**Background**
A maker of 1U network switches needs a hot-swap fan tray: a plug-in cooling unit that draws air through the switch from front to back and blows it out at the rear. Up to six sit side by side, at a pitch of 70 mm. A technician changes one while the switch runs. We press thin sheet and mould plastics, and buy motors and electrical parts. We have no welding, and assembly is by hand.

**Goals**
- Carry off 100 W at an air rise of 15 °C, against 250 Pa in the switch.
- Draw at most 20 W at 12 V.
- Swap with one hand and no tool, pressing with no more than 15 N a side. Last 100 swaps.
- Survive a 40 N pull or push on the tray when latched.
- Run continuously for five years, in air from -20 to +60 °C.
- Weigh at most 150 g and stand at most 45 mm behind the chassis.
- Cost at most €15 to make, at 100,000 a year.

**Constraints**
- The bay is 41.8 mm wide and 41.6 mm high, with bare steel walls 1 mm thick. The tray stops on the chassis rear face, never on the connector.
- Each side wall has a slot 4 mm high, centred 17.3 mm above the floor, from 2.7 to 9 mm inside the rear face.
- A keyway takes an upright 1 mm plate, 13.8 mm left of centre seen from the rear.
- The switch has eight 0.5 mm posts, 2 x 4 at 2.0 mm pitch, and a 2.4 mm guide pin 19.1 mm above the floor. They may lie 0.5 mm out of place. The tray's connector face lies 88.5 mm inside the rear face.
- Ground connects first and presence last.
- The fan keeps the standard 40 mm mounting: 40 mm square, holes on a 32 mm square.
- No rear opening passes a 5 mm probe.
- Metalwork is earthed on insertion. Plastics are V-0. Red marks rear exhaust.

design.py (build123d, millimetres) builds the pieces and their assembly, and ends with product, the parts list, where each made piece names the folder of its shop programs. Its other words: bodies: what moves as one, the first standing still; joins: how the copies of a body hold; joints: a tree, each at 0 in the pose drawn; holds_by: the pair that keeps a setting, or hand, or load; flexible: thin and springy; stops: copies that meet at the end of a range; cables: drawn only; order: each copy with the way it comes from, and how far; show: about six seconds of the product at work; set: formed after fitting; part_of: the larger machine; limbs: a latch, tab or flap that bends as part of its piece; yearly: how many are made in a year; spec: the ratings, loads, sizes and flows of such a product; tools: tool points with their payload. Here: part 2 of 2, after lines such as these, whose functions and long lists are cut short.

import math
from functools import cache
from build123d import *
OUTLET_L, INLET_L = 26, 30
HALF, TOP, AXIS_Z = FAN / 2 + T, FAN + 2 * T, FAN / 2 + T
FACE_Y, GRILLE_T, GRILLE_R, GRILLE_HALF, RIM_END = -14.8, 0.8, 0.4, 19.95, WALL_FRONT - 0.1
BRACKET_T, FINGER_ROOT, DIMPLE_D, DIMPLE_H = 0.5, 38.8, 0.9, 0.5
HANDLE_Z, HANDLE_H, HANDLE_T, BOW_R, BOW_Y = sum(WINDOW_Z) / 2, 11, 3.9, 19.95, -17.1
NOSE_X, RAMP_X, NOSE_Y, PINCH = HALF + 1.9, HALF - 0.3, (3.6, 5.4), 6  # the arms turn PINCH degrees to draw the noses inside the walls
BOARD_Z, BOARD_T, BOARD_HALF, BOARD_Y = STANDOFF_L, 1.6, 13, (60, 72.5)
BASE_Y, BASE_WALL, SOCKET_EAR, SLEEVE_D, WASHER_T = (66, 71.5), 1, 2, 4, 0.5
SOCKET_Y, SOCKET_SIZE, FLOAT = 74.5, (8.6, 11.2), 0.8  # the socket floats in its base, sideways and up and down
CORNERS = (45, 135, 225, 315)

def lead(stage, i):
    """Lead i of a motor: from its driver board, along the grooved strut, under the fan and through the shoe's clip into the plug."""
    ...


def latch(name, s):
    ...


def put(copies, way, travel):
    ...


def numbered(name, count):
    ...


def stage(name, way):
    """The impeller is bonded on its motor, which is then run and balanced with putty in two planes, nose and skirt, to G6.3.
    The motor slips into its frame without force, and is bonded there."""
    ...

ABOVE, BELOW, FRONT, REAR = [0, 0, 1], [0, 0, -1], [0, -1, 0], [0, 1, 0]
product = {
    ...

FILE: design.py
    "joins": [
        *[[f"{s} {a}-1", f"{s} {b}-1", "glue"] for s in ("Inlet", "Outlet") for a, b in (("stator", "frame"), ("impeller", "rotor"))],
        *[[p, "Inlet frame-1", "snap"] for p in numbered("Frame pin", 4) + ["Shoe-1"]],
        *[[p, "Outlet frame-1", "snap"] for p in numbered("Frame pin", 4)],
        # These are clinched: the sheet flows into a groove under a head. Groove and flush head are left out
        *[[p, "Carrier-1", "press"] for p in numbered("Standoff", 2) + numbered("Clinch nut", 2)],
        *[[r, "Grille-1", "stake"] for r in numbered("Rivet", 4)],
        *[[r, "Key bracket-1", "stake"] for r in numbered("Key rivet", 2)],
        ["Connector-1", "Board-1", "solder"], ["Fan header-1", "Board-1", "solder"], ["Fan plug-1", "Fan header-1", "snap"],
        ["Fan label-1", "Inlet frame-1", "glue"], ["Fan label-1", "Outlet frame-1", "glue"], ["Handle label-1", "Handle-1", "glue"],
    ],
    "joints": [
        *[{"name": s, "type": "hinge", "on": "frame", "moves": f"{s} rotor", "at": [0, OUTLET_L, AXIS_Z], "axis": REAR} for s in ("inlet", "outlet")],
        {"name": "float", "type": "slide", "on": "frame", "moves": "socket", "at": [0, BASE_Y[1], AXIS_Z], "axis": ABOVE, "range": [-FLOAT, FLOAT],
         "holds_by": ["Connector socket-1", "Connector-1"]},  # it floats as far sideways
    ],
    "limbs": [latch("left latch", -1), latch("right latch", 1)],  # each arm bends along its length, not only at its root
    "stops": [{"joint": f"{s} latch", "at": PINCH, "between": [f"{s} latch", "Grille-1"]} for s in ("left", "right")],
    "cables": [lead(s, i) for s in range(2) for i in range(4)],
    "order": [
        stage("Inlet", REAR), stage("Outlet", FRONT),
        {"group": "board", "steps": [{"put": ["Board-1"]}, put(["Connector-1", "Connector socket-1"], ABOVE, 8), put(["Fan header-1"], BELOW, 8)]},
        {"group": "fan", "steps": [
            {"put": ["@Inlet"]}, put(["@Outlet"], FRONT, 10),
            *[{"put": [p], "path": [[0, -11, 0], [15 * math.sin(math.radians(a)), 0, 15 * math.cos(math.radians(a))]]} for p, a in zip(numbered("Frame pin", 4), CORNERS)],
            put(["Fan label-1"], ABOVE, 5), put(["Fan bracket-1"], FRONT, 10), put(numbered("Fan screw", 2), FRONT, 20), put(["Shoe-1"], REAR, 15), put(["@board"], REAR, 20),
            {"put": ["Fan plug-1"], "path": [[0, -4.5, 0], [0, 0, -10]]}]},  # the leads are clipped and plugged from the open underside, and the unit is run
        {"group": "front", "steps": [{"put": ["Grille-1"]}, put(["Handle-1"], FRONT, 15), put(numbered("Handle screw", 2), REAR, 15), put(["Handle label-1"], FRONT, 5)]},
        {"put": ["Carrier-1"]}, put(numbered("Standoff", 2) + numbered("Clinch nut", 2), BELOW, 10),
        put(["Key bracket-1"], ABOVE, 15), put(numbered("Key rivet", 2), BELOW, 6),
        put(["@front"], FRONT, 15),  # with both latch arms pinched
        put(["Rivet-1", "Rivet-2"], [-1, 0, 0], 6), put(["Rivet-3", "Rivet-4"], [1, 0, 0], 6),
        put(["@fan"], ABOVE, 45), put(numbered("Top screw", 2), ABOVE, 8),
        *[put(numbered(name, 2), ABOVE, 35) for name in ("Sleeve", "Washer", "Board screw")],  # the screws clamp steel and laminate only
    ],
    "show": [
        {"move": {"inlet": 1440, "outlet": -1110}, "seconds": 3.5, "steady": True},
        {"move": {"left latch": PINCH, "right latch": PINCH}, "seconds": 1.2},
        {"move": {"left latch": 0, "right latch": 0}, "seconds": 1.2},
    ],
    "spec": {
        "size": [2 * NOSE_X, 127, TOP + DIMPLE_H], "grams": 130, "volts": 12, "watts": 17, "rpm": 15800, "celsius": [-20, 60],
        "mates": [["Outlet frame-1", "fan 40"]],  # bay (41.8 x 41.6), latch slots, key and connector have the maker's own sizes
        "floats": {"Connector socket-1": FLOAT},
        "swap": {"pull": FRONT, "grip": "Handle-1", "release": "left latch", "tools": False},  # both latches are pinched together
        "air": {"in": REAR, "watts": 100, "rise": 15},
        "loads": [*[{"on": "Handle-1", "newtons": 50, "way": way, "at": [0, FACE_Y + BOW_Y - BOW_R + HANDLE_T, HANDLE_Z]} for way in (FRONT, REAR)],
                  {"on": "Connector-1", "newtons": 12, "way": FRONT, "at": [0, BASE_Y[0] + BASE_WALL, BOARD_Z + BOARD_T + 4]}],  # eight contacts of 1.5 N
    },
}
